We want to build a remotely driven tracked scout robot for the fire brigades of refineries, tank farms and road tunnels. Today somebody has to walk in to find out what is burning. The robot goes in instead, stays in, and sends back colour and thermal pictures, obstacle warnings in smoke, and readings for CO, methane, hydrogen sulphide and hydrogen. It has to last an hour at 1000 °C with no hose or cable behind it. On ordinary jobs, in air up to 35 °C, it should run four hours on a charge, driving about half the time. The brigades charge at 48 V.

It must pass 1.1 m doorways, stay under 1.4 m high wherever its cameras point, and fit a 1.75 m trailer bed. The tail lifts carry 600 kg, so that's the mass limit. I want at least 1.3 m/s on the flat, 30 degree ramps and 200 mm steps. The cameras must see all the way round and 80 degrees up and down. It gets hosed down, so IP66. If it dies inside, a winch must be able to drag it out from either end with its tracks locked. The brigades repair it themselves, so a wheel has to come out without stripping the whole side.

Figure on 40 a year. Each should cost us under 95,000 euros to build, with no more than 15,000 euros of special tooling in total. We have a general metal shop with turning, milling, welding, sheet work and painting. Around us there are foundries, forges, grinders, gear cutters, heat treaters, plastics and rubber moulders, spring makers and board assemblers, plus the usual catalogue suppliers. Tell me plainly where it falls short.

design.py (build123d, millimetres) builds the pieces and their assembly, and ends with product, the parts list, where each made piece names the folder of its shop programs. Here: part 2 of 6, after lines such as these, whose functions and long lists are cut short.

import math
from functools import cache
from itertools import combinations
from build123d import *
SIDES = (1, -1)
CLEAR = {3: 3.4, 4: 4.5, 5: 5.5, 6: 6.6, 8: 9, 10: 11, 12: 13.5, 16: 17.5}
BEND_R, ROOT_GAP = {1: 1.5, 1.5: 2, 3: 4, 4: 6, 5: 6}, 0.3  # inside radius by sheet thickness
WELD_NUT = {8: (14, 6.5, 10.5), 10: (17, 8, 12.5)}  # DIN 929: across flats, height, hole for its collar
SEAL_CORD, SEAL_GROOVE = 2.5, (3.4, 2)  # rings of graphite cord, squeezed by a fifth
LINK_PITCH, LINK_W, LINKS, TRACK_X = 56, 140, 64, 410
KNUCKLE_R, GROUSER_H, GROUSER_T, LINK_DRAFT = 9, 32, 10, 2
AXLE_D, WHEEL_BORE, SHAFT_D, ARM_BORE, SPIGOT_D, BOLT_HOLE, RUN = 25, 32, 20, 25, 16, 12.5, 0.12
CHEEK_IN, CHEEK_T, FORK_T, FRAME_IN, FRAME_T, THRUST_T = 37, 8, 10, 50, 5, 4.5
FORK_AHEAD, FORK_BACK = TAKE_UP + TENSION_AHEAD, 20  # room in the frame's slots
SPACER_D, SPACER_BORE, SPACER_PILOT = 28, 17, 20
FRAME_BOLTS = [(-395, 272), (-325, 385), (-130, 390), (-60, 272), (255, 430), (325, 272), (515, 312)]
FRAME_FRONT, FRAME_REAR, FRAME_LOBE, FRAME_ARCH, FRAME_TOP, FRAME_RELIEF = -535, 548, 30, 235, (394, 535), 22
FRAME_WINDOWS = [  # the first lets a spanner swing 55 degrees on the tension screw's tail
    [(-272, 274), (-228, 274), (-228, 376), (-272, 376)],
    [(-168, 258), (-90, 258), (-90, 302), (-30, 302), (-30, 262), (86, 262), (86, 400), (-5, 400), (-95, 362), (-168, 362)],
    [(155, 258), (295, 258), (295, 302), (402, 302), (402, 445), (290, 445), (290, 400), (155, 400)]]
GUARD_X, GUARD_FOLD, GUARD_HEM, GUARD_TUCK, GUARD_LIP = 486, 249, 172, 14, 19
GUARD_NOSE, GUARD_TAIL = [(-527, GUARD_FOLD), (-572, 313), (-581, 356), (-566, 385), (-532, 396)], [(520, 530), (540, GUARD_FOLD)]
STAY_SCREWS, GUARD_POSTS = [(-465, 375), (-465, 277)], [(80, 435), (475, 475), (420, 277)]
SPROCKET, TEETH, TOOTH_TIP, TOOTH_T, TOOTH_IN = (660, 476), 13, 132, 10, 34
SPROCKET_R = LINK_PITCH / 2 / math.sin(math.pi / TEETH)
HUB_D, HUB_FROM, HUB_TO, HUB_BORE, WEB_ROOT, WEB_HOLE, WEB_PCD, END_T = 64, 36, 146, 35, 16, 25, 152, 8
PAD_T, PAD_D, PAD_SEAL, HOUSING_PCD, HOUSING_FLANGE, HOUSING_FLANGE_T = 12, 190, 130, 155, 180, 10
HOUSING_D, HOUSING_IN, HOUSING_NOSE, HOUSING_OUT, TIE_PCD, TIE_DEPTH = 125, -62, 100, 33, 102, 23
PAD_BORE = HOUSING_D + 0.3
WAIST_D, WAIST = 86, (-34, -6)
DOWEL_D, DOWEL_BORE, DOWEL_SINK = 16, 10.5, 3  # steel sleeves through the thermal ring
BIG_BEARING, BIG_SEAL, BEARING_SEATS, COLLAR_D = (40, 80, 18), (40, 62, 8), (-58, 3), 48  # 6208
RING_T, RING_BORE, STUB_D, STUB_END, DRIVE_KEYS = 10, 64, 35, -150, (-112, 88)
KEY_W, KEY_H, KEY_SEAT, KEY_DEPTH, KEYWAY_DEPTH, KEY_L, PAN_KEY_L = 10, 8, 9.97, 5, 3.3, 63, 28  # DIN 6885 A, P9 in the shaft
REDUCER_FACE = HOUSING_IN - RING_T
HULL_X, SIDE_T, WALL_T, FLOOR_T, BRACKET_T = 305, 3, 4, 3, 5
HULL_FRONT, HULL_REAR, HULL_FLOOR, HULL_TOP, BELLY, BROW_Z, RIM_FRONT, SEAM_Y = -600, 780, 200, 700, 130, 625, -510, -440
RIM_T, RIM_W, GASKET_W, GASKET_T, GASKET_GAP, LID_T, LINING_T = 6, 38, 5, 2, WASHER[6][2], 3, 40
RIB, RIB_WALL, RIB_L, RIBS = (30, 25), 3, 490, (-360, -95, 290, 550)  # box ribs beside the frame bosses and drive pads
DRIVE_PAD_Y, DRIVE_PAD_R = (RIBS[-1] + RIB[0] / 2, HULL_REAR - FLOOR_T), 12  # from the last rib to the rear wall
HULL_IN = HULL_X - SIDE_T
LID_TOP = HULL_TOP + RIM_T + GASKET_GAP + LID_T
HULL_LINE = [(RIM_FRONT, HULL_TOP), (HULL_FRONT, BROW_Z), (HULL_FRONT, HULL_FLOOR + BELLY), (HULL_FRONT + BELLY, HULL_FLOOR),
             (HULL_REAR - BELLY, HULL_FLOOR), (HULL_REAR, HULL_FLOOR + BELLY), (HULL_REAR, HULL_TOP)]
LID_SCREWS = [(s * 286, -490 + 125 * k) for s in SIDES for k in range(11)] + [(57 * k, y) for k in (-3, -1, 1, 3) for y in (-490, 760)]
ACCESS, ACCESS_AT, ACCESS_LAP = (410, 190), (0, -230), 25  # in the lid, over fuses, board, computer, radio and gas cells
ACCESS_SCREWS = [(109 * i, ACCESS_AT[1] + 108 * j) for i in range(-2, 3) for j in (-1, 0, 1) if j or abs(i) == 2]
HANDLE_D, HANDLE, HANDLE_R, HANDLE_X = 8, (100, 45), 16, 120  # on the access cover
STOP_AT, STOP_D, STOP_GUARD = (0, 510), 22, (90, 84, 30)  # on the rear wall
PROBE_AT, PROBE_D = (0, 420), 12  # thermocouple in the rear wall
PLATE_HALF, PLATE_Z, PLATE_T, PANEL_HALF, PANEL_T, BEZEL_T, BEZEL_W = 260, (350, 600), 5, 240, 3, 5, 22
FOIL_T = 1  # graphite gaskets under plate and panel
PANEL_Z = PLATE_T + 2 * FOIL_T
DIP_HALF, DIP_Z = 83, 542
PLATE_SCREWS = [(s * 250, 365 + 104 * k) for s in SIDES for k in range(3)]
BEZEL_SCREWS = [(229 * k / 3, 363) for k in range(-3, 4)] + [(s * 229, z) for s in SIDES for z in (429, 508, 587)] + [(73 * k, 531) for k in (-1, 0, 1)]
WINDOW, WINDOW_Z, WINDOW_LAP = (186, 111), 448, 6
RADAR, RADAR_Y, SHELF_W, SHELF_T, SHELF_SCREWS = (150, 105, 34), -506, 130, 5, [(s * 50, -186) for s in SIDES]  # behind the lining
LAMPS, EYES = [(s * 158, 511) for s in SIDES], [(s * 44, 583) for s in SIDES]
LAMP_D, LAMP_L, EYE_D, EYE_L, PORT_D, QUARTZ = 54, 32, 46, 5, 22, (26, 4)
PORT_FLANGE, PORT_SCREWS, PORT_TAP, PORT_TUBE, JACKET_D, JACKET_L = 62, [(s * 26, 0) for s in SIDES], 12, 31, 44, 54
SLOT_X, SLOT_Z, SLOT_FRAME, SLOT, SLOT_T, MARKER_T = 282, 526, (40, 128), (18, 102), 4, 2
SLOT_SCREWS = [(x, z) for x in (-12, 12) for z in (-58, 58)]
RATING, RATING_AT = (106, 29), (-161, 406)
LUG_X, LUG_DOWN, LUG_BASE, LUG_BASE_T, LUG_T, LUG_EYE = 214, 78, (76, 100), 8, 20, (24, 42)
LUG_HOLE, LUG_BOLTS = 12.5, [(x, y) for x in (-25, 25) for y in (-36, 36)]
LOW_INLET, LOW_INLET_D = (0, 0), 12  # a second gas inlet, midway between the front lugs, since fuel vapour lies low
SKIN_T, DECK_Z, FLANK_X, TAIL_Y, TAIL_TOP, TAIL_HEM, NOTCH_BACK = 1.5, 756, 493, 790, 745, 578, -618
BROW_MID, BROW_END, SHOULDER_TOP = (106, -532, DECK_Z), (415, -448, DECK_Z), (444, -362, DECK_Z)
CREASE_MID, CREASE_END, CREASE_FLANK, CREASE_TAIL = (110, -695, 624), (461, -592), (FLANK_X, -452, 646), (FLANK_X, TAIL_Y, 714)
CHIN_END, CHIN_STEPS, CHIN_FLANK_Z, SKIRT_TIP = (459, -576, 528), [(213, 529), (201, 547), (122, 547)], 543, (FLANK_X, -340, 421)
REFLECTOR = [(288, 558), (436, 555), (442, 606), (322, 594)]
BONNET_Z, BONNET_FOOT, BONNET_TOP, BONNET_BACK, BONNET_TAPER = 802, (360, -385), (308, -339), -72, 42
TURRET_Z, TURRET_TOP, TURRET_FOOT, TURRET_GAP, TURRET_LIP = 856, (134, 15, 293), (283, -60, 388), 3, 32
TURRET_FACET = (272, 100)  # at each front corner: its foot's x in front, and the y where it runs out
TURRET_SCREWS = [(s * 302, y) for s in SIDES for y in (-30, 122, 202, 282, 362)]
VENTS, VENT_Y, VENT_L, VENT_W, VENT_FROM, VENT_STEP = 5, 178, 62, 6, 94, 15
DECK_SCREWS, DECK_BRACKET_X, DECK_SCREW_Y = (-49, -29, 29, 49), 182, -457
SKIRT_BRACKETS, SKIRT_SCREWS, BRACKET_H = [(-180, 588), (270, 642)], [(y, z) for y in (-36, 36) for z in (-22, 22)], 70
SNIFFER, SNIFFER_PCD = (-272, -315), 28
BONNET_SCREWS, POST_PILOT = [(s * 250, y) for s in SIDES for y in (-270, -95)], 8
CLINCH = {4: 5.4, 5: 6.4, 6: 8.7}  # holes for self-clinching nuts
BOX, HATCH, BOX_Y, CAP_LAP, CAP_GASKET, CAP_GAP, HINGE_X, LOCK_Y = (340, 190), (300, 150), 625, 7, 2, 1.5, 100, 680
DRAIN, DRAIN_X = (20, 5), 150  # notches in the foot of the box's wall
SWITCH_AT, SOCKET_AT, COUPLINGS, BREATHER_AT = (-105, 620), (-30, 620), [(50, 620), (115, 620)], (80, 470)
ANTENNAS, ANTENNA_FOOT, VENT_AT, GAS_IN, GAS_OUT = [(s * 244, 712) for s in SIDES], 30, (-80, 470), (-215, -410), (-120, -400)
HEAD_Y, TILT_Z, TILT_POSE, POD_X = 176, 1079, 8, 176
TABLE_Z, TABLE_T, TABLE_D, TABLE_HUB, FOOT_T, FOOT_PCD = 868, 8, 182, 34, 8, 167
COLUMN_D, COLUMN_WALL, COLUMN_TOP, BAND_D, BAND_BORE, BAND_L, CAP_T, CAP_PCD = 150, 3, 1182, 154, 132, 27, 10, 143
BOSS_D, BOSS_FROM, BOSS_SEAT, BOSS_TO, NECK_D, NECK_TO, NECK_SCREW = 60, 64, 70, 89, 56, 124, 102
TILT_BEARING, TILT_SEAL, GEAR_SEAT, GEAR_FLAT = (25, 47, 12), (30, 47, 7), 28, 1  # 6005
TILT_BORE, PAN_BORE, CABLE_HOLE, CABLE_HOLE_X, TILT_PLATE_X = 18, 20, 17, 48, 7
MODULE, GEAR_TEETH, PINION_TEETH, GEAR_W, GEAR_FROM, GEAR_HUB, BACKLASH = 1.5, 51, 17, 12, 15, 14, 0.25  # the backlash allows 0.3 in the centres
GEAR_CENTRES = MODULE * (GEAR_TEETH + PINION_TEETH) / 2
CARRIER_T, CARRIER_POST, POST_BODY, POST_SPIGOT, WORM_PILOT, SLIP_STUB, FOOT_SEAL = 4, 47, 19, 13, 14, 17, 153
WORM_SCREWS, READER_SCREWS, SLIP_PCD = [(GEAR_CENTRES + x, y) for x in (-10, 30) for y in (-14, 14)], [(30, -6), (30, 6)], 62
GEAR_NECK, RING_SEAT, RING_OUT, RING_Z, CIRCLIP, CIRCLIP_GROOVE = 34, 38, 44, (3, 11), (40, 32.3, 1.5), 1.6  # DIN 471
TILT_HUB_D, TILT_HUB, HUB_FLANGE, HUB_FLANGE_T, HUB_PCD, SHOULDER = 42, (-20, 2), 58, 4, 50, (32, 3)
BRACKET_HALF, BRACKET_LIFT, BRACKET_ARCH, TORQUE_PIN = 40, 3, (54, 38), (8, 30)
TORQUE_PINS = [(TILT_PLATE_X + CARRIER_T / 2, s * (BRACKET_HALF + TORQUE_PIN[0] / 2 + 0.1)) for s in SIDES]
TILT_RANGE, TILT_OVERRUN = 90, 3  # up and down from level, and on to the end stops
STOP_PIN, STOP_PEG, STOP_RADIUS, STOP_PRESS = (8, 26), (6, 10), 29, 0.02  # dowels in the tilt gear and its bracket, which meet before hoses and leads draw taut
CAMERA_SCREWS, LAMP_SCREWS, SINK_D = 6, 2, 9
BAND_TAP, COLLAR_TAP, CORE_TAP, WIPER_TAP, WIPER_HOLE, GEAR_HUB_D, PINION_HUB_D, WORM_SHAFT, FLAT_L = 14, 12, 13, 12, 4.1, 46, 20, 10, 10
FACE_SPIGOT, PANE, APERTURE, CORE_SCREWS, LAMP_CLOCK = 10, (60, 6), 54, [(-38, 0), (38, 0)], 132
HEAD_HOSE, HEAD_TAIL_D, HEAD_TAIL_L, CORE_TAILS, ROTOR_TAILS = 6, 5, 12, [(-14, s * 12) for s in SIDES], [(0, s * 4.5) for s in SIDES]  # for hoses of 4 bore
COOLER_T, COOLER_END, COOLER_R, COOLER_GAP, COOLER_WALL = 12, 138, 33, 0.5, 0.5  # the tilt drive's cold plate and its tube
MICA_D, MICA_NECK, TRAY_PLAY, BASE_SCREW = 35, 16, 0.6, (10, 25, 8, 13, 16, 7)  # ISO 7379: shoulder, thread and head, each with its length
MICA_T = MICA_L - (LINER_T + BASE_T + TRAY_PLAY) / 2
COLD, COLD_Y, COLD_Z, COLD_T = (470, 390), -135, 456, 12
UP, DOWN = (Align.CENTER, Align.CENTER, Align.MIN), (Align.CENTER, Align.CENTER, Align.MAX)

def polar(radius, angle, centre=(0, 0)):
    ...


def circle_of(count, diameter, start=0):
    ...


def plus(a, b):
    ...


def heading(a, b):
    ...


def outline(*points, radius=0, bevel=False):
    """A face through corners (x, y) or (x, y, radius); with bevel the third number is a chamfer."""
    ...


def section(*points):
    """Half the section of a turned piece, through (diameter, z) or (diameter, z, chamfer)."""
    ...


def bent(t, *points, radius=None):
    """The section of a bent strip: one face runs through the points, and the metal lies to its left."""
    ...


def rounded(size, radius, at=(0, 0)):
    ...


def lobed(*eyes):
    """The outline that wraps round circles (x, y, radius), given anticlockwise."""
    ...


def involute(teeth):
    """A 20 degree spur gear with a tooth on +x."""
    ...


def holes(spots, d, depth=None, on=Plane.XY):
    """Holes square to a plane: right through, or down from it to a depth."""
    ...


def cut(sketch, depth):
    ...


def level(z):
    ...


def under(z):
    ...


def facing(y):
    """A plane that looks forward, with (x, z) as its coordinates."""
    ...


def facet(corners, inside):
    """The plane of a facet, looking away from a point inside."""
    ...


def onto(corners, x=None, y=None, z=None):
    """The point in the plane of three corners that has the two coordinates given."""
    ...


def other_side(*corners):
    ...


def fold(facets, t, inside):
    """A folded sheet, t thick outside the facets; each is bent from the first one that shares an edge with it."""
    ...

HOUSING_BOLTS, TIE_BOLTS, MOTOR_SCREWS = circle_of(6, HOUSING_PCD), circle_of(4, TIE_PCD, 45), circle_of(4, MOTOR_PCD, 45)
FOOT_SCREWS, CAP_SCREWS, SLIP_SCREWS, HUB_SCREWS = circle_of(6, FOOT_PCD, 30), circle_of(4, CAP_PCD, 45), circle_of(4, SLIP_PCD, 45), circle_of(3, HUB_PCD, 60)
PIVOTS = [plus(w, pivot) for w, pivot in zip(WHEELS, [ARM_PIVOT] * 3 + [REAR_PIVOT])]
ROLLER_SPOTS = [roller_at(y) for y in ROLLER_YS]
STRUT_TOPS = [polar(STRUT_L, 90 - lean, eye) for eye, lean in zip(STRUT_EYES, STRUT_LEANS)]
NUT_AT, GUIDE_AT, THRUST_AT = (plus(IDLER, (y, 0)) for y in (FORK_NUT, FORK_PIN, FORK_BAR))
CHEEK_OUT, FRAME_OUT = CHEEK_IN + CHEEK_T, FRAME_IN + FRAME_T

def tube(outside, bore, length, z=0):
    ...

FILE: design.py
@cache
def make_frame_plate():
    edge = []
    for y, z in PIVOTS:
        edge += [(y - 75, FRAME_ARCH, 30), (y - 30, z - FRAME_LOBE, 30), (y + 30, z - FRAME_LOBE, 30), (y + 75, FRAME_ARCH, 30)]
    with BuildPart() as part:
        extrude(outline((FRAME_FRONT, edge[1][1], 40), *edge[2:-1], (y + 30, z + 50, 30), (FRAME_REAR, SPROCKET[1] - 90, 30),
                        (FRAME_REAR - FRAME_RELIEF, SPROCKET[1] - 30, 30), (FRAME_REAR - FRAME_RELIEF, FRAME_TOP[1], 25), (FRAME_FRONT, FRAME_TOP[0], 15)), FRAME_T / 2, both=True)
        for window in FRAME_WINDOWS:
            cut(outline(*window, radius=12), FRAME_T)
        for spot in (NUT_AT, GUIDE_AT):
            cut(lobed(*[(*plus(spot, (shift, 0)), SPIGOT_D / 2 + 0.2) for shift in (-FORK_AHEAD, FORK_BACK)]), FRAME_T)
        holes(PIVOTS + ROLLER_SPOTS, BOLT_HOLE)
        holes([*STRUT_TOPS, THRUST_AT], SPIGOT_D)
        holes(FRAME_BOLTS, SPACER_PILOT)
        holes(STAY_SCREWS + GUARD_POSTS, WELD_NUT[8][2])
    return part.part


def piloted(d, bore, start, end, pilot, lip):
    """A spacer tube with a spigot at each end."""
    with BuildPart() as part:
        revolve(section((bore, start - lip), (pilot, start - lip, 0.5), (pilot, start), (d, start, 0.3), (d, end, 0.3), (pilot, end), (pilot, end + lip, 0.5), (bore, end + lip)))
    return part.part


@cache
def make_frame_spacer():
    return piloted(SPACER_D, SPACER_BORE, -FRAME_IN, FRAME_IN, SPACER_PILOT - 0.3, FRAME_T - 1)


def guard(side):
    """Only its nose has lips; its top edge stands plain, outside the track's width."""
    flat, wrap = [(GUARD_X, y, z) for y, z in GUARD_NOSE + GUARD_TAIL], lambda p: (p[0] - GUARD_LIP, *p[1:])
    hem = [flat[0], flat[-1], (GUARD_X - GUARD_TUCK, flat[-1][1] - 40, GUARD_HEM), (GUARD_X - GUARD_TUCK, flat[0][1] + 45, GUARD_HEM)]
    with BuildPart() as part:
        fold([flat, hem, *[[a, b, wrap(b), wrap(a)] for a, b in zip(flat[:4], flat[1:5])]], SKIN_T, (0, 0, 350))
        holes(STAY_SCREWS + GUARD_POSTS, CLEAR[8], on=Plane.YZ)
        for plane in nose_screws(STAY_X):
            holes([(0, 0)], CLEAR[5], 2 * SKIN_T, plane)
        if side < 0:
            mirror(about=Plane.YZ, mode=Mode.REPLACE)
    return part.part


def nose_screws(x):
    """Where two screws hold the guard's front lips on its stay."""
    planes = []
    for a, b in zip(GUARD_NOSE[1:3], GUARD_NOSE[2:4]):
        out = heading(a, b) + 90
        planes.append(Plane((x, *polar(SKIN_T, out, [(p + q) / 2 for p, q in zip(a, b)])), (1, 0, 0), (0, *polar(1, out))))
    return planes


@cache
def make_left_guard():
    return guard(1)


@cache
def make_right_guard():
    return guard(-1)


GUARD_GAP, STAY_T = GUARD_X - TRACK_X - FRAME_OUT, 15
STAY_X = GUARD_X - GUARD_GAP + STAY_T / 2


@cache
def make_guard_stay():
    rear = STAY_SCREWS[0][0] + 16
    with BuildPart() as part:
        extrude(Plane.YZ * outline((rear, 262), (-512, 262), *GUARD_NOSE[1:4], (rear, 391), radius=6), STAY_T / 2, both=True)
        cut(Plane.YZ * outline((-487, 290), (-515, 290), (-548, 330), (-545, 366), (-487, 366), radius=10), STAY_T)
        holes(STAY_SCREWS, CLEAR[8], on=Plane.YZ)
        for plane in nose_screws(0):
            holes([(0, 0)], 5, 14, plane.offset(-SKIN_T))
    return part.part


@cache
def make_guard_post():
    return tube(18, 10, GUARD_GAP)


@cache
def make_stay_spacer():
    return tube(18, 10, GUARD_GAP - STAY_T)


# ---------------------------------------------------------------- track drive
def keyseat(d, z, length):
    with BuildSketch(Plane.YZ.offset(d / 2 - KEY_DEPTH)) as seat, Locations((0, z)):
        SlotOverall(length, KEY_SEAT, rotation=90)
    extrude(seat.sketch, KEY_H, mode=Mode.SUBTRACT)


def keyway(d):
    """DIN 6885 keyway in a bore, toward +x."""
    Box(d / 2 + KEYWAY_DEPTH, KEY_W, 1000, align=(Align.MIN, Align.CENTER, Align.CENTER), mode=Mode.SUBTRACT)


@cache
def make_bearing_housing():
    """Shared by both track drives and the pan axis; its thin waist lets 0.4 W/K through."""
    lip, seal, pilot = BEARING_SEATS[1] + BIG_BEARING[2], HOUSING_OUT - BIG_SEAL[2], HOUSING_D - 0.1
    with BuildPart() as part:
        revolve(section((BIG_BEARING[1], HOUSING_IN, 1), (pilot, HOUSING_IN, 1), (pilot, WAIST[0]), (WAIST_D, WAIST[0]), (WAIST_D, WAIST[1]), (pilot, WAIST[1]),
                        (pilot, 0), (HOUSING_FLANGE, 0, 0.5), (HOUSING_FLANGE, HOUSING_FLANGE_T, 1),
                        (HOUSING_NOSE, HOUSING_FLANGE_T), (HOUSING_NOSE, HOUSING_OUT, 2), (BIG_SEAL[1], HOUSING_OUT, 0.8), (BIG_SEAL[1], seal), (58, seal), (58, lip), (BIG_BEARING[1], lip)))
        holes(HOUSING_BOLTS, CLEAR[10])
        holes(TIE_BOLTS, 10, TIE_DEPTH, under(HOUSING_IN))
        holes(TIE_BOLTS, DOWEL_D, DOWEL_SINK, under(HOUSING_IN))
    return part.part


@cache
def make_waist_packing():
    return tube(HOUSING_D - 1, WAIST_D, WAIST[1] - WAIST[0], WAIST[0])


@cache
def make_dowel_sleeve():
    """Stands in housing and reducer: it takes the screw's clamp steel on steel, and the drive's torque in shear."""
    low, high, d = REDUCER_FACE - DOWEL_SINK, HOUSING_IN + DOWEL_SINK, DOWEL_D - 0.1
    with BuildPart() as part:
        revolve(section((DOWEL_BORE, low), (d, low, 0.3), (d, high, 0.3), (DOWEL_BORE, high)))
    return part.part


@cache
def make_thermal_ring():
    """Mica laminate that caps the inner bearing, with room for the shaft to grow, and screens the heat. It is thinner than its gap, and carries no clamp."""
    pilot, end, back = BIG_BEARING[1] - 0.08, BEARING_SEATS[0] - 0.3, REDUCER_FACE + 0.1
    with BuildPart() as part:
        revolve(section((RING_BORE, back, 0.5), (HOUSING_D - 1, back, 1), (HOUSING_D - 1, HOUSING_IN, 0.5), (pilot, HOUSING_IN), (pilot, end, 0.5), (RING_BORE, end, 0.5)))
        holes(TIE_BOLTS, DOWEL_D + 0.4)
    return part.part


def journals():
    """The middle of a shaft in the bearing housing. Its k5 bearing seats are drawn at their nominal size"""
    d, inner = BIG_BEARING[0], BEARING_SEATS[0] + BIG_BEARING[2]
    return [(d, BEARING_SEATS[0], 0.8), (d, inner), (COLLAR_D, inner, 0.5), (COLLAR_D, BEARING_SEATS[1], 0.5), (d, BEARING_SEATS[1])]


@cache
def make_drive_shaft():
    stub, seat, end = STUB_D - 0.04, HUB_BORE - 0.04, HUB_TO - 2
    with BuildPart() as part:
        revolve(section((0, STUB_END), (stub, STUB_END, 1), (stub, BEARING_SEATS[0]), *journals(), (BIG_BEARING[0], HUB_FROM, 0.3), (seat, HUB_FROM), (seat, end, 1), (0, end)))
        keyseat(STUB_D, DRIVE_KEYS[0], KEY_L)
        keyseat(HUB_BORE, DRIVE_KEYS[1], KEY_L)
        holes([(0, 0)], 12, 32, level(end))
    return part.part


SPROCKET_MID = TRACK_X - HULL_X - PAD_T


SPROCKET_HOLES, HUB_STOCK, HUB_SHOULDER = circle_of(TEETH, WEB_PCD, 180 / TEETH), 2.5, TOOTH_IN + TOOTH_T + 4


@cache
def sprocket_casting():
    """Two toothed discs on one hub; z = 0 is the parting, midway between them."""
    seat, flare, face = KNUCKLE_R + 1, 30, TOOTH_IN + TOOTH_T
    with BuildPart() as part:
        with BuildSketch(level(TOOTH_IN)) as teeth:
            Circle(TOOTH_TIP)
            with PolarLocations(SPROCKET_R, TEETH):
                flanks = [polar(30, s * flare, polar(seat, s * (90 + flare))) for s in SIDES]
                add(outline((-seat / math.sin(math.radians(flare)), 0, seat), *flanks), mode=Mode.SUBTRACT)
            fillet([v for v in teeth.vertices() if math.hypot(v.X, v.Y) > TOOTH_TIP - 0.1], 6)
        extrude(amount=TOOTH_T, taper=LINK_DRAFT)
        revolve(Plane.XZ * outline((0, 0), (HUB_D / 2 + 3, 0), (HUB_D / 2 + 4, face - WEB_ROOT, 8), (SPROCKET_R - 15, TOOTH_IN), (SPROCKET_R - 15, face), (0, face)))
        mirror(about=Plane.XY)
        for s, end in ((1, HUB_TO - SPROCKET_MID), (-1, SPROCKET_MID - HUB_FROM)):
            revolve(Plane.XZ * outline(*[(r, s * z, *blend) for r, z, *blend in (
                (0, face - 1), (HUB_D, face - 1), (HUB_D, face), (HUB_D / 2 + 3, face, 3), (HUB_D / 2 + 2, end + HUB_STOCK), (0, end + HUB_STOCK))]))
    return part.part


@cache
def make_sprocket():
    face = HUB_SHOULDER
    with BuildPart() as part:
        add(sprocket_casting())
        for s, end in ((1, HUB_TO - SPROCKET_MID), (-1, SPROCKET_MID - HUB_FROM)):  # turned ends
            turned_away = [(HUB_BORE, 0), (HUB_BORE, end - 0.5), (HUB_BORE + 1, end), (HUB_D - 2, end), (HUB_D, end - 1), (HUB_D, face), (2 * HUB_D, face), (2 * HUB_D, end + 9), (0, end + 9), (0, 0)]
            revolve(section(*[(d, s * z) for d, z in turned_away]), mode=Mode.SUBTRACT)
        keyway(HUB_BORE)
        holes(SPROCKET_HOLES, WEB_HOLE)
    return part.part


@cache
def make_end_washer():
    with BuildPart() as part:
        Cylinder(28, END_T, align=UP)
        holes([(0, 0)], CLEAR[12])
    return part.part


# ---------------------------------------------------------------- hull
def hull_edge(inset=0, radius=BEND_R[WALL_T] + WALL_T):
    """The hull's corners in side view, moved inward."""
    ways = [heading(a, b) for a, b in zip(HULL_LINE, HULL_LINE[1:] + HULL_LINE[:1])]
    turns = [(b - a) % 360 for a, b in zip(ways[-1:] + ways, ways)]
    return [(*polar(inset / math.cos(math.radians(turn / 2)), way - turn / 2 + 90, p), radius if 0 < k < 6 else 0) for k, (p, way, turn) in enumerate(zip(HULL_LINE, ways, turns))]


BELLY_SLOPE = Plane((0, *polar(LUG_DOWN, -45, HULL_LINE[2])), (1, 0, 0), (0, -1, -1))
TAIL_SLOPE = Plane((0, *polar(LUG_DOWN, -135, HULL_LINE[5])), (-1, 0, 0), (0, 1, -1))  # its lugs let a winch drag the robot back out of the fire
LUG_PLACES = [slope.location * Pos(slope.x_dir.X * s * LUG_X, 0) for slope in (BELLY_SLOPE, TAIL_SLOPE) for s in SIDES]

LUG_HOLES = [(s * LUG_X + x, y) for s in SIDES for x, y in LUG_BOLTS]
RADAR_HOLE = (WINDOW, 8, (0, WINDOW_Z))


@cache
def make_hull_side():
    with BuildPart() as part:
        extrude(outline(*hull_edge()), SIDE_T)
        holes([SPROCKET], HOUSING_D + 5)
    return part.part


@cache
def make_hull_nose():
    with BuildPart() as part:
        extrude(Plane.YZ * bent(WALL_T, *HULL_LINE[:4], (SEAM_Y, HULL_FLOOR)), HULL_IN, both=True)
        front = facing(HULL_FRONT)
        cut(front * rounded(*RADAR_HOLE), 10)
        holes(LAMPS, PORT_FLANGE + 2, 10, front)
        holes(EYES, EYE_D + 0.4, 10, front)
        holes(BEZEL_SCREWS, 5, 10, front)
        holes(PLATE_SCREWS, WELD_NUT[8][2], 10, front)
        holes([(s * SLOT_X + x, SLOT_Z + z) for s in SIDES for x, z in SLOT_SCREWS], 4, 10, front)
        holes([(s * SLOT_X, SLOT_Z) for s in SIDES], 7, 10, front)
        holes(LUG_HOLES, WELD_NUT[10][2], 10, BELLY_SLOPE)
        holes([LOW_INLET], LOW_INLET_D + 0.5, 10, BELLY_SLOPE)
    return part.part


@cache
def make_hull_floor():
    with BuildPart() as part:
        extrude(Plane.YZ * bent(FLOOR_T, (SEAM_Y, HULL_FLOOR), *HULL_LINE[4:], radius=BEND_R[WALL_T] + WALL_T - FLOOR_T), HULL_IN, both=True)
        holes([STOP_AT], STOP_D + 0.4, 10, facing(HULL_REAR - FLOOR_T))
        holes([PROBE_AT], PROBE_D + 0.4, 10, facing(HULL_REAR - FLOOR_T))
        holes(LUG_HOLES, WELD_NUT[10][2], 10, TAIL_SLOPE)
    return part.part


@cache
def make_stop_guard():
    """A collar that keeps posts and debris off the stop button, and shades it."""
    return tube(*STOP_GUARD)


TOP_SIZE, TOP_MID = (2 * HULL_X, HULL_REAR - RIM_FRONT), (0, (HULL_REAR + RIM_FRONT) / 2)
OPENING = (TOP_SIZE[0] - 2 * RIM_W, TOP_SIZE[1] - 2 * RIM_W)
SERVICE_HOLES = {25: [SWITCH_AT, SOCKET_AT], 20: [*COUPLINGS, BREATHER_AT, VENT_AT], 16: ANTENNAS, 12: [GAS_IN, GAS_OUT]}  # by thread; each has a nut welded under it
SERVICE_NUT, SERVICE_NUT_H = {25: 30, 20: 24, 16: 22, 12: 15}, 5
COVER = [v + 2 * ACCESS_LAP for v in ACCESS]


@cache
def make_hull_rim():
    with BuildPart() as part:
        extrude(rounded(TOP_SIZE, 2, TOP_MID), RIM_T)
        cut(rounded(OPENING, 3, TOP_MID), RIM_T)
        holes(LID_SCREWS, 6)
    return part.part


def border(size, radius, middle, width, high, corner=None):
    """A strip round a rectangle."""
    with BuildPart() as part:
        extrude(rounded([v + 2 * width for v in size], corner or radius + width, middle), high)
        cut(rounded(size, radius, middle), high)
    return part.part


@cache
def make_lid_gasket():
    """Flat graphite rope inboard of the screws, with its ends scarfed; a washer on each screw stops the lid when it is squeezed by a fifth."""
    return border([v + 10 for v in OPENING], 8, TOP_MID, GASKET_W, GASKET_T)


@cache
def make_lid():
    with BuildPart() as part:
        extrude(rounded(TOP_SIZE, 2, TOP_MID), LID_T)
        cut(rounded(ACCESS, 10, ACCESS_AT), LID_T)
        holes(LID_SCREWS, CLEAR[6])
        holes(ACCESS_SCREWS, CLINCH[6])
        holes([(0, HEAD_Y)], HOUSING_D + 5)
        for d, spots in SERVICE_HOLES.items():
            holes(spots, d + 0.5)
    return part.part


@cache
def make_access_cover():
    with BuildPart() as part:
        extrude(rounded(COVER, 12, ACCESS_AT), LID_T)
        holes(ACCESS_SCREWS, CLEAR[6])
    return part.part


@cache
def make_cover_handle():
    x, z = HANDLE[0] / 2, HANDLE[1]
    with BuildPart() as part:
        with BuildLine(Plane.XZ) as bow:
            FilletPolyline((-x, 0), (-x, z), (x, z), (x, 0), radius=HANDLE_R)
        with BuildSketch(), Locations((-x, 0)):
            Circle(HANDLE_D / 2)
        sweep(path=bow.wire())
    return part.part


@cache
def make_access_gasket():
    return border([v + 2 for v in ACCESS], 11, ACCESS_AT, GASKET_W, GASKET_T)


@cache
def make_rib():
    with BuildPart() as part:
        extrude(rounded(RIB, 2 * RIB_WALL), RIB_L / 2, both=True)
        cut(rounded([v - 2 * RIB_WALL for v in RIB], RIB_WALL), RIB_L)
    return part.part


def face_groove(bore, z):
    """For a sealing ring of this bore, in a face that looks up."""
    mid, (width, depth) = bore + SEAL_CORD, SEAL_GROOVE
    revolve(section((mid - width, z - depth), (mid + width, z - depth), (mid + width, z), (mid - width, z)), mode=Mode.SUBTRACT)


def pad_blank():
    with BuildPart() as part:
        Cylinder(PAD_D / 2, PAD_T, align=DOWN)
        holes([(0, 0)], PAD_BORE)
        holes(HOUSING_BOLTS, 10)
    return part.part


@cache
def make_housing_pad():
    with BuildPart() as part:
        add(pad_blank())
        face_groove(PAD_SEAL, 0)
    return part.part


def drive_pad_blank():
    front, rear = (SPROCKET[0] - y for y in DRIVE_PAD_Y)
    with BuildPart() as part:
        extrude(rounded((front - rear, PAD_D), DRIVE_PAD_R, ((front + rear) / 2, 0)), -PAD_T)
        holes([(0, 0)], PAD_BORE)
        holes(HOUSING_BOLTS, 10)
    return part.part


@cache
def make_drive_pad():
    """It bridges the hull's side, so that the last rib and the rear wall take the sprocket's overhung pull."""
    with BuildPart() as part:
        add(drive_pad_blank())
        face_groove(PAD_SEAL, 0)
    return part.part


def post(d, length, thread, depth):
    with BuildPart() as part:
        revolve(section((0, 0), (d, 0), (d, length, 1), (0, length)))
        holes([(0, 0)], thread, depth, level(length))
    return part.part


@cache
def make_frame_boss():
    return post(40, TRACK_X - FRAME_OUT - HULL_X, 16, 40)


@cache
def make_floor_post():
    """It ends inside the lining, under a mica bush."""
    return post(20, LINING_T - MICA_T, BASE_SCREW[2], 20)


@cache
def make_bonnet_post():
    with BuildPart() as part:
        add(post(12, BONNET_Z - DECK_Z - SKIN_T, 5, 14))
        Cylinder(POST_PILOT / 2, SKIN_T, align=DOWN)
    return part.part


@cache
def make_skirt_bracket():
    """Its web stands out from the hull; the skirt is screwed to its flange."""
    with BuildPart() as part:
        extrude(bent(BRACKET_T, (HULL_X, -68), (FLANK_X, -68), (FLANK_X, 50)), BRACKET_H / 2, both=True)
        holes(SKIRT_SCREWS, 5, 10, Plane.YZ.offset(FLANK_X))
    return part.part


@cache
def make_deck_bracket():
    with BuildPart() as part:
        extrude(Plane.YZ * bent(BRACKET_T, (25, DECK_Z - LID_TOP), (-24, DECK_Z - LID_TOP), (-24, 0)), 62, both=True)
        holes([(x, 0) for x in DECK_SCREWS], 5)
    return part.part


def dipped(half, bottom, top, dip_half=DIP_HALF, dip_z=DIP_Z, radius=4):
    """A plate on the hull front, with the dip in its top edge that frees the two eyes."""
    right = [(half, bottom), (half, top), (dip_half + top - dip_z, top), (dip_half, dip_z)]
    return outline(*right, *[(-x, z) for x, z in right[::-1]], radius=radius)


PANEL_EDGE = (PANEL_HALF, PLATE_Z[0] + 2, PLATE_Z[1] - 2)


@cache
def make_front_plate():
    with BuildPart() as part:
        extrude(dipped(PLATE_HALF, *PLATE_Z), PLATE_T)
        cut(rounded([v + 2 * WINDOW_LAP + 2 for v in WINDOW], 6, (0, WINDOW_Z)), PLATE_T)
        holes(LAMPS, PORT_FLANGE + 2)
        holes(PLATE_SCREWS, CLEAR[8])
        holes(BEZEL_SCREWS, CLEAR[5])
    return part.part


@cache
def make_sensor_panel():
    with BuildPart() as part:
        extrude(dipped(*PANEL_EDGE), PANEL_T)
        cut(rounded([v + 1 for v in WINDOW], 8.5, (0, WINDOW_Z)), PANEL_T)
        holes(LAMPS, LAMP_D + 0.4)
        holes(BEZEL_SCREWS, CLEAR[5])
    return part.part


def panel_rim(t, edge=PANEL_EDGE):
    half, bottom, top = PANEL_EDGE
    with BuildPart() as part:
        extrude(dipped(*edge), t)
        cut(dipped(half - BEZEL_W, bottom + BEZEL_W, top - BEZEL_W, DIP_HALF + 9, DIP_Z - BEZEL_W), t)
        holes(BEZEL_SCREWS, CLEAR[5])
    return part.part


@cache
def make_bezel():
    return panel_rim(BEZEL_T)


@cache
def make_panel_gasket():
    return panel_rim(FOIL_T)


@cache
def make_plate_gasket():
    """The bezel's screws pass through to the hull's nose, and clamp both gaskets all round."""
    with BuildPart() as part:
        add(panel_rim(FOIL_T, (PLATE_HALF, *PLATE_Z)))
        holes(PLATE_SCREWS, CLEAR[8])
    return part.part


RADAR_SCREWS, SHELF_Z = [(s * 50, WINDOW_Z - 12) for s in SIDES], COLD_Z + COLD_T


@cache
def make_radar_shelf():
    """It reaches forward from the cold plate, which cools the radar through it."""
    with BuildPart() as part:
        extrude(Plane.YZ * bent(SHELF_T, (RADAR_Y, WINDOW_Z - 50), (RADAR_Y, SHELF_Z), (COLD_Y + SHELF_SCREWS[0][1] + 8, SHELF_Z)), SHELF_W / 2, both=True)
        holes(RADAR_SCREWS, CLEAR[4], 10, facing(RADAR_Y - SHELF_T))
        holes([plus((0, COLD_Y), p) for p in SHELF_SCREWS], CLEAR[5], 10, level(SHELF_Z + SHELF_T))
    return part.part


LINING_GAP = 12  # from the hull's outer face
LAMP_BACK, EYE_BACK = -LINING_GAP - PANEL_Z - PANEL_T, -LINING_GAP


def barrel(nose, front, wall, back):
    """A port with a quartz disc. It goes through its wall from behind, and is welded in a jig that levels its two tapped holes."""
    seat, bore = front - 3, QUARTZ[0] + 1
    with BuildPart() as part:
        revolve(section((bore, back, 0.5), (PORT_FLANGE, back, 0.8), (PORT_FLANGE, -wall, 0.5), (nose[0][0], -wall), *nose, (PORT_D, front, 1), (PORT_D, seat), (bore, seat)))
        holes(PORT_SCREWS, 4, PORT_TAP, under(back))
    return part.part


@cache
def make_lamp_barrel():
    return barrel([(LAMP_D, 8), (LAMP_D - 10, 12), (LAMP_D - 16, LAMP_L, 2)], LAMP_L, PANEL_T, LAMP_BACK)


@cache
def make_eye_barrel():
    return barrel([(EYE_D, EYE_L, 1.5)], EYE_L, WALL_T, EYE_BACK)


@cache
def make_slot_frame():
    with BuildPart() as part:
        extrude(rounded(SLOT_FRAME, 3), SLOT_T)
        cut(rounded(SLOT, 2), SLOT_T)
        holes(SLOT_SCREWS, CLEAR[4])
    return part.part


@cache
def make_rating_plate():
    with BuildPart() as part:
        extrude(rounded(RATING, 2), 1)
    return part.part


@cache
def make_lug_base():
    with BuildPart() as part:
        extrude(rounded(LUG_BASE, 5), LUG_BASE_T)
        holes(LUG_BOLTS, CLEAR[10])
    return part.part


@cache
def make_tow_lug():
    with BuildPart() as part:
        extrude(Plane.YZ * outline((-42, LUG_BASE_T), (42, LUG_BASE_T), (42, LUG_EYE[1] + 28, 17), (-42, LUG_BASE_T + 8, 3)), LUG_T / 2, both=True)
        holes([LUG_EYE], LUG_HOLE, on=Plane.YZ)
    return part.part


BOX_H, CAP_SIZE, CAP_Z = DECK_Z - LID_TOP, [v + 2 * CAP_LAP for v in HATCH], DECK_Z + SKIN_T + CAP_GAP
HINGE_Y = BOX_Y - CAP_SIZE[1] / 2 - 4
HINGE_SCREWS = [(s * HINGE_X + x, 18) for s in SIDES for x in (-12, 12)]


@cache
def make_box_wall():
    """Half of the service box's wall; water that passes the cap runs out at each corner."""
    x, y = BOX[0] / 2, BOX[1] / 2
    with BuildPart() as part:
        extrude(bent(SKIN_T, (x, 0), (x, y), (-x, y), (-x, 0)), BOX_H)
        for s in SIDES:
            cut(facing(y) * rounded((DRAIN[0], 2 * DRAIN[1]), 2, (s * DRAIN_X, 0)), 2 * SKIN_T)
    return part.part


@cache
def make_service_cap():
    with BuildPart() as part:
        extrude(rounded(CAP_SIZE, 12, (0, BOX_Y)), SKIN_T)
        holes([(x, HINGE_Y + y) for x, y in HINGE_SCREWS], CLINCH[4])
        holes([(0, LOCK_Y)], 22.4)
    return part.part


@cache
def make_cap_gasket():
    with BuildPart() as part:
        extrude(rounded(CAP_SIZE, 12, (0, BOX_Y)), -CAP_GASKET)
        cut(rounded(HATCH, 5, (0, BOX_Y)), CAP_GASKET)
    return part.part


# ---------------------------------------------------------------- shell
SHELL_INSIDE = (0, 0, 600)
CREASE_CORNER = onto((BROW_MID, BROW_END, CREASE_MID), *CREASE_END)
CHIN = (CREASE_MID, CREASE_CORNER, CHIN_END)
CHIN_EDGE = [onto(CHIN, x=x, z=z) for x, z in CHIN_STEPS]
SHOULDER_FRONT = onto((BROW_END, CREASE_CORNER, CREASE_FLANK), y=SHOULDER_TOP[1], z=DECK_Z)
CHIN_FLANK = onto((CREASE_CORNER, CHIN_END, CREASE_FLANK), x=FLANK_X, z=CHIN_FLANK_Z)
SHOULDER_REAR = onto((CREASE_FLANK, CREASE_TAIL, SHOULDER_FRONT), y=TAIL_TOP, z=DECK_Z)
SKIRT_TAIL = (FLANK_X, TAIL_Y, TAIL_HEM)
DECK_TOP = DECK_Z + SKIN_T


@cache
def make_brow():
    cheek, corner = [BROW_MID, BROW_END, CREASE_CORNER, CREASE_MID], [BROW_END, CREASE_CORNER, CREASE_FLANK, SHOULDER_FRONT]
    with BuildPart() as part:
        fold([[BROW_MID, CREASE_MID, *other_side(CREASE_MID, BROW_MID)], cheek, other_side(*cheek), corner, other_side(*corner)], SKIN_T, SHELL_INSIDE)
    return part.part


def chin(side):
    notch = [CREASE_MID, CHIN_EDGE[-1], (CHIN_EDGE[-1][0], NOTCH_BACK, CHIN_EDGE[-1][2])]
    with BuildPart() as part:
        fold([[*CHIN, *CHIN_EDGE], [CREASE_CORNER, CHIN_END, CHIN_FLANK, CREASE_FLANK], [*notch, onto(notch, y=NOTCH_BACK, z=CREASE_MID[2])]], SKIN_T, (300, -400, 600))
        if side < 0:
            mirror(about=Plane.YZ, mode=Mode.REPLACE)
    return part.part


@cache
def make_left_chin():
    return chin(1)


@cache
def make_right_chin():
    return chin(-1)


CHIN_FACE = facet(CHIN, SHELL_INSIDE).offset(SKIN_T)


@cache
def make_reflector():
    with BuildPart() as part:
        extrude(outline(*[tuple(CHIN_FACE.to_local_coords(Vector(onto(CHIN, x=x, z=z))))[:2] for x, z in REFLECTOR], radius=0.8), 0.5, both=True)
    return part.part


def flank(side):
    with BuildPart() as part:
        fold([[CREASE_FLANK, CREASE_TAIL, SKIRT_TAIL, SKIRT_TIP, CHIN_FLANK], [CREASE_FLANK, CREASE_TAIL, SHOULDER_REAR, SHOULDER_FRONT]], SKIN_T, SHELL_INSIDE)
        holes([plus(at, screw) for at in SKIRT_BRACKETS for screw in SKIRT_SCREWS], CLEAR[5], on=Plane.YZ)
        if side < 0:
            mirror(about=Plane.YZ, mode=Mode.REPLACE)
    return part.part


@cache
def make_left_flank():
    return flank(1)


@cache
def make_right_flank():
    return flank(-1)


@cache
def make_deck():
    edge = [BROW_MID, BROW_END, SHOULDER_FRONT, SHOULDER_REAR]
    across = lambda a, b: [a, b, *other_side(b, a)]
    with BuildPart() as part:
        fold([edge + other_side(*edge[::-1]), across(SHOULDER_REAR, CREASE_TAIL), across(CREASE_TAIL, SKIRT_TAIL)], SKIN_T, SHELL_INSIDE)
        top = level(DECK_Z)
        cut(top * rounded((520, 400), 30, (0, HEAD_Y - 12)), 5)  # lifts off over the head
        cut(top * rounded([v + 10 for v in COVER], 15, ACCESS_AT), 5)
        cut(top * rounded(HATCH, 5, (0, BOX_Y)), 5)
        holes(ANTENNAS, ANTENNA_FOOT + 4)
        holes([SNIFFER], 24)
        holes(BONNET_SCREWS, POST_PILOT + 0.2)
        holes([(s * DECK_BRACKET_X + x, DECK_SCREW_Y) for s in SIDES for x in DECK_SCREWS], CLEAR[5])
        holes(TURRET_SCREWS, CLINCH[5])
        holes([(x, HINGE_Y - y) for x, y in HINGE_SCREWS], CLINCH[4])
    return part.part


@cache
def make_bonnet():
    top, low = (*BONNET_TOP, BONNET_Z), (*BONNET_FOOT, DECK_TOP)
    top_back = (top[0] - BONNET_TAPER, BONNET_BACK, BONNET_Z)
    low_back = onto((top, low, top_back), y=BONNET_BACK, z=DECK_TOP)
    flank_side, across = [top, top_back, low_back, low], lambda a, b: [a, b, *other_side(b, a)]
    with BuildPart() as part:
        fold([across(top, top_back), across(top, low), across(top_back, low_back), flank_side, other_side(*flank_side)], SKIN_T, (0, -200, 700))
        holes([SNIFFER], 14.4, on=level(BONNET_Z))
        holes(BONNET_SCREWS, CLEAR[5], on=level(BONNET_Z))
        holes([plus(SNIFFER, p) for p in circle_of(3, SNIFFER_PCD)], CLINCH[4], on=level(BONNET_Z))
    return part.part


def turret(side):
    (x, front, rear), (wide, foot_front, foot_rear) = TURRET_TOP, TURRET_FOOT
    top, foot = [(x, front, TURRET_Z), (x, rear, TURRET_Z)], [(TURRET_FACET[0], foot_front, DECK_TOP), (wide, foot_rear, DECK_TOP)]
    middle, lip, run_out = lambda p: (TURRET_GAP, *p[1:]), lambda p, y=0: (wide + TURRET_LIP, p[1] + y, p[2]), (wide, TURRET_FACET[1], DECK_TOP)
    slope = [top[0], top[1], foot[1], run_out]
    lips = [[foot[0], run_out, lip(run_out, -3), lip(foot[0])], [run_out, foot[1], lip(foot[1]), lip(run_out, 3)]]
    ends = [[a, b, middle(b), middle(a)] for a, b in zip(top, foot)]
    with BuildPart() as part:
        fold([slope, [top[0], run_out, foot[0]], [*top, middle(top[1]), middle(top[0])], *lips, *ends], SKIN_T, (0, HEAD_Y, 600))
        holes([(0, HEAD_Y)], HUB_D + 10, on=level(TURRET_Z))
        holes([p for p in TURRET_SCREWS if p[0] > 0], CLEAR[5], on=level(DECK_TOP))
        face = facet(slope, (0, HEAD_Y, 600))
        for k in range(VENTS):
            down = Vector(wide - x, 0, DECK_TOP - TURRET_Z).normalized() * (VENT_FROM + k * VENT_STEP)
            cut(Plane(Vector(x, VENT_Y, TURRET_Z) + down, (0, 1, 0), face.z_dir) * rounded((VENT_L, VENT_W), 2), 3)
        if side < 0:
            mirror(about=Plane.YZ, mode=Mode.REPLACE)
    return part.part


@cache
def make_left_turret():
    return turret(1)


@cache
def make_right_turret():
    return turret(-1)


# ---------------------------------------------------------------- head
PAN_Z = LID_TOP + PAD_T
CARRIER_Z = REDUCER_FACE - CARRIER_POST  # the pan drive's heights are measured from the pad
TABLE_TOP = TABLE_Z - PAN_Z
TABLE_SEAT = TABLE_TOP - TABLE_T - TABLE_HUB
PAN_KEY_Z, LOCK_THREAD, LOCK_SHOULDER, COLUMN_PILOT = TABLE_TOP - 22, 30, TABLE_TOP - 5, COLUMN_D - 2 * COLUMN_WALL - 0.5
GEAR_SCREW, PINION_SCREW = GEAR_FROM + GEAR_W + GEAR_HUB / 2, 7


def flat(z, d=GEAR_SEAT):
    """A flat for a set screw."""
    with Locations((d / 2 - GEAR_FLAT + 2.5, 0, z)):
        Box(5, d, FLAT_L, mode=Mode.SUBTRACT)


@cache
def make_pan_spindle():
    seat, low, end, top = HUB_BORE - 0.04, GEAR_SEAT - 0.04, CARRIER_Z + 2, TABLE_TOP + 16
    with BuildPart() as part:
        revolve(section((PAN_BORE, end, 0.5), (low, end, 0.8), (low, CARRIER_Z + GEAR_FROM + GEAR_W + GEAR_HUB), (34, CARRIER_Z + GEAR_FROM + GEAR_W + GEAR_HUB, 0.5), (34, BEARING_SEATS[0]), *journals(),
                        (BIG_BEARING[0], TABLE_SEAT, 0.3), (seat, TABLE_SEAT), (seat, LOCK_SHOULDER, 0.5), (LOCK_THREAD, LOCK_SHOULDER), (LOCK_THREAD, top, 1), (PAN_BORE, top, 1)))
        keyseat(HUB_BORE, PAN_KEY_Z, PAN_KEY_L)
        flat(CARRIER_Z + GEAR_SCREW)
    return part.part


def turntable_blank():
    low, pilot = TABLE_TOP - TABLE_T, COLUMN_PILOT
    with BuildPart() as part:
        revolve(section((HUB_BORE, TABLE_SEAT, 0.3), (HUB_D, TABLE_SEAT, 1), (HUB_D, low), (TABLE_D, low, 1), (TABLE_D, TABLE_TOP, 0.5), (pilot, TABLE_TOP),
                        (pilot, TABLE_TOP + 4, 1), (pilot - 12, TABLE_TOP + 4, 0.5), (pilot - 12, TABLE_TOP), (HUB_BORE, TABLE_TOP, 0.5)))
        keyway(HUB_BORE)
        holes(FOOT_SCREWS, 5)
        holes(TORQUE_PINS, TORQUE_PIN[0])
    return part.part


@cache
def make_turntable():
    with BuildPart() as part:
        add(turntable_blank())
        face_groove(FOOT_SEAL, TABLE_TOP)
    return part.part


@cache
def make_head_gear():
    """z = 0 is the plate that carries the motor."""
    with BuildPart() as part:
        extrude(level(GEAR_FROM) * involute(GEAR_TEETH), GEAR_W)
        revolve(section((0, GEAR_FROM + GEAR_W), (GEAR_HUB_D, GEAR_FROM + GEAR_W), (GEAR_HUB_D, GEAR_FROM + GEAR_W + GEAR_HUB, 1), (0, GEAR_FROM + GEAR_W + GEAR_HUB)))
        holes([(0, 0)], GEAR_SEAT)
        holes([(0, GEAR_SCREW)], 6, 20, Plane.YZ.offset(GEAR_HUB_D / 2))
    return part.part


CIRCLIP_Z = TILT_HUB[0] - 0.1 - CIRCLIP_GROOVE
STOP_PIN_AT, STOP_REACH = (-STOP_RADIUS, 0), 2 * math.degrees(math.asin((STOP_PIN[0] + STOP_PEG[0]) / 4 / STOP_RADIUS))

STOP_PEGS = [polar(STOP_RADIUS, 180 + s * (TILT_RANGE + TILT_OVERRUN + STOP_REACH)) for s in SIDES]


@cache
def make_tilt_gear():
    """Its neck carries the encoder ring, and runs in the bracket's hub between a shoulder and a circlip."""
    journal, seat, end, groove = GEAR_NECK - 0.05, RING_SEAT - 0.04, TILT_HUB[0] - 5, (CIRCLIP_Z, CIRCLIP_Z + CIRCLIP_GROOVE)
    with BuildPart() as part:
        add(make_head_gear())
        revolve(section((GEAR_SEAT, end), (journal, end, 0.8), (journal, groove[0]), *[(CIRCLIP[1], z) for z in groove], (journal, groove[1]), (journal, TILT_HUB[1] + 0.1),
                        (seat, TILT_HUB[1] + 0.1, 0.3), (seat, RING_Z[1]), (RING_OUT, RING_Z[1]), (RING_OUT, GEAR_FROM), (GEAR_SEAT, GEAR_FROM)))
        holes([STOP_PIN_AT], STOP_PIN[0] - STOP_PRESS)
    return part.part


@cache
def make_tilt_hub():
    (back, front), pilot, flange = TILT_HUB, TILT_HUB_D - 0.2, -CARRIER_T - HUB_FLANGE_T
    with BuildPart() as part:
        revolve(section((GEAR_NECK, back, 0.3), (pilot, back, 0.5), (pilot, flange), (HUB_FLANGE, flange, 0.5), (HUB_FLANGE, -CARRIER_T, 0.3), (pilot, -CARRIER_T), (pilot, front, 0.5), (GEAR_NECK, front, 0.3)))
        holes(HUB_SCREWS, CLEAR[4])
    return part.part


@cache
def make_head_pinion():
    with BuildPart() as part:
        extrude(level(GEAR_FROM - 1) * involute(PINION_TEETH), GEAR_W + 2)
        revolve(section((0, 1), (PINION_HUB_D, 1, 0.5), (PINION_HUB_D, GEAR_FROM - 1), (0, GEAR_FROM - 1)))
        holes([(0, 0)], WORM_SHAFT)
        holes([(0, PINION_SCREW)], 5, 9, Plane.YZ.offset(PINION_HUB_D / 2))
    return part.part


def motor_seat():
    """The motor's pilot hole is reamed in a jig, from the carrier's post holes or the bracket's hub hole, so that the mesh needs no setting."""
    holes([(GEAR_CENTRES, 0)], WORM_PILOT)
    holes(WORM_SCREWS, CLEAR[4])
    holes(READER_SCREWS, 3)


@cache
def make_pan_carrier():
    with BuildPart() as part:
        extrude(outline((-48, -48), (48, -48), (92, -24), (92, 24), (48, 48), (-48, 48), radius=10), -CARRIER_T)
        holes([(0, 0)], PAN_BORE + 2)
        holes(TIE_BOLTS, POST_SPIGOT)
        holes(SLIP_SCREWS, 4)
        motor_seat()
    return part.part


@cache
def make_carrier_post():
    """Its nose passes the thermal ring and stands on the housing's steel; nose and spigot centre the carrier on the spindle."""
    nose, spigot, lip, top = DOWEL_D - 0.1, POST_SPIGOT - 0.06, CARRIER_T - 1, CARRIER_POST + RING_T + DOWEL_SINK
    with BuildPart() as part:
        revolve(section((DOWEL_BORE, -lip), (spigot, -lip, 0.5), (spigot, 0), (POST_BODY, 0, 0.3), (POST_BODY, CARRIER_POST, 0.3), (nose, CARRIER_POST), (nose, top, 0.3), (DOWEL_BORE, top)))
    return part.part


TILT_DRIVE = Plane((TILT_PLATE_X, 0, TILT_Z - TABLE_Z), (0, 0, -1), (-1, 0, 0))  # from the turntable's top


@cache
def make_tilt_bracket():
    """With gear, pinion, motor and encoder it is built on the bench, and then hangs on the tilt shaft, so that the column's growth leaves the mesh alone.
    Its legs, toward +x, slide between two pins of the turntable, which take the torque."""
    top, foot, arch, half = -HUB_FLANGE / 2 - 5, TILT_Z - TABLE_Z - BRACKET_LIFT, TILT_Z - TABLE_Z - BRACKET_ARCH[1], BRACKET_HALF
    side = [(top, half, 30), (foot - 6, half), (foot, half - 6), (foot, BRACKET_ARCH[0] / 2), (arch, BRACKET_ARCH[0] / 2, 8)]
    with BuildPart() as part:
        extrude(outline(*side, *[(p[0], -p[1], *p[2:]) for p in side[::-1]]), -CARRIER_T)
        holes([(0, 0)], TILT_HUB_D)
        holes(HUB_SCREWS, 4)
        holes(STOP_PEGS, STOP_PEG[0] - STOP_PRESS)
        motor_seat()
    return part.part


COOLER_FACE = -CARRIER_T - HUB_FLANGE_T - COOLER_T
COOLER_TAIL, COOLER_GROOVE = COOLER_END + HEAD_TAIL_L, HEAD_TAIL_D + 0.1


def hairpin():
    """The middle of the tilt drive's cooling tube: up beside the motor, over the hub and down again."""
    with BuildLine() as line:
        Line((COOLER_TAIL, COOLER_R), (0, COOLER_R))
        ThreePointArc((0, COOLER_R), (-COOLER_R, 0), (0, -COOLER_R))
        Line((0, -COOLER_R), (COOLER_TAIL, -COOLER_R))
    return line.wire()


@cache
def make_tilt_cold_plate():
    """The hub's screws clamp it to the flange, where it takes what the shaft leads in; its fork holds the motor in heat-conducting putty."""
    half, box, can = BRACKET_HALF, WORM_W / 2 + COOLER_GAP, WORM_CAN / 2 + COOLER_GAP
    top, step = WORM_END - WORM_BOX - COOLER_GAP, WORM_END + COOLER_GAP
    side = [(-half, half, COOLER_R), (COOLER_END, half, 2), (COOLER_END, can, 2), (step, can, 1), (step, box, 3), (top, box, 3)]
    with BuildPart() as part:
        extrude(outline(*side, *[(p[0], -p[1], p[2]) for p in side[::-1]]), COOLER_T)
        with BuildSketch(Plane.YZ.offset(COOLER_TAIL)), Locations((COOLER_R, 0)):
            SlotOverall(2 * HEAD_TAIL_D, COOLER_GROOVE, rotation=90)
        sweep(path=hairpin(), mode=Mode.SUBTRACT)
        holes([(0, 0)], TILT_HUB_D + 0.2)
        holes(HUB_SCREWS, CLEAR[4])
    return part.part


@cache
def make_tilt_cooling_tube():
    with BuildPart() as part:
        with BuildSketch(Plane.YZ.offset(COOLER_TAIL)), Locations((COOLER_R, 0)):
            Circle(HEAD_TAIL_D / 2)
            Circle(HEAD_TAIL_D / 2 - COOLER_WALL, mode=Mode.SUBTRACT)
        sweep(path=hairpin())
    return part.part


COLUMN_L = COLUMN_TOP - TABLE_Z


@cache
def make_column():
    with BuildPart() as part:
        add(tube(COLUMN_D, COLUMN_D - 2 * COLUMN_WALL, COLUMN_L - BAND_L))
        holes([(0, TILT_Z - TABLE_Z)], BOSS_D + 0.2, on=Plane.YZ)
    return part.part


@cache
def make_column_band():
    with BuildPart() as part:
        revolve(section((BAND_BORE, -BAND_L - 4, 0.5), (COLUMN_PILOT, -BAND_L - 4, 0.8), (COLUMN_PILOT, -BAND_L), (BAND_D, -BAND_L, 1), (BAND_D, 0, 1), (BAND_BORE, 0, 1)))
        holes(CAP_SCREWS, 4, BAND_TAP)
    return part.part


@cache
def make_column_foot():
    with BuildPart() as part:
        Cylinder(TABLE_D / 2, FOOT_T, align=UP)
        holes([(0, 0)], COLUMN_D + 0.4)
        holes(FOOT_SCREWS, CLEAR[5])
    return part.part


def sealed_spigot(bore, length):
    """A spigot below z = 0 with the groove of a sealing ring."""
    d, root, low, high = bore - 0.2, bore - 2 * SEAL_GROOVE[1], (-length - SEAL_GROOVE[0]) / 2, (-length + SEAL_GROOVE[0]) / 2
    return [(d, -length, 0.8), (d, low), (root, low), (root, high), (d, high), (d, 0)]


@cache
def make_column_cap():
    with BuildPart() as part:
        revolve(section((0, 5), (BAND_BORE - 16, 5), (BAND_BORE - 16, -FACE_SPIGOT, 0.5), *sealed_spigot(BAND_BORE, FACE_SPIGOT), (BAND_D, 0, 1), (BAND_D, CAP_T, 2), (0, CAP_T)))
        with Locations(level(CAP_T)), Locations(*CAP_SCREWS):
            CounterSinkHole(CLEAR[4] / 2, SINK_D / 2, counter_sink_angle=90)
    return part.part


def tilt_boss(stock):
    with BuildPart() as part:
        seat = TILT_BEARING[1] - 2 * stock
        revolve(section((40, BOSS_FROM, 0.5), (BOSS_D, BOSS_FROM, 1), (BOSS_D, BOSS_TO, 1), (seat, BOSS_TO, 0.5 + stock), (seat, BOSS_SEAT), (40, BOSS_SEAT)))
    return part.part


@cache
def make_tilt_boss():
    """Both seats are bored in line once the column is welded, at their height above its foot."""
    return tilt_boss(0)
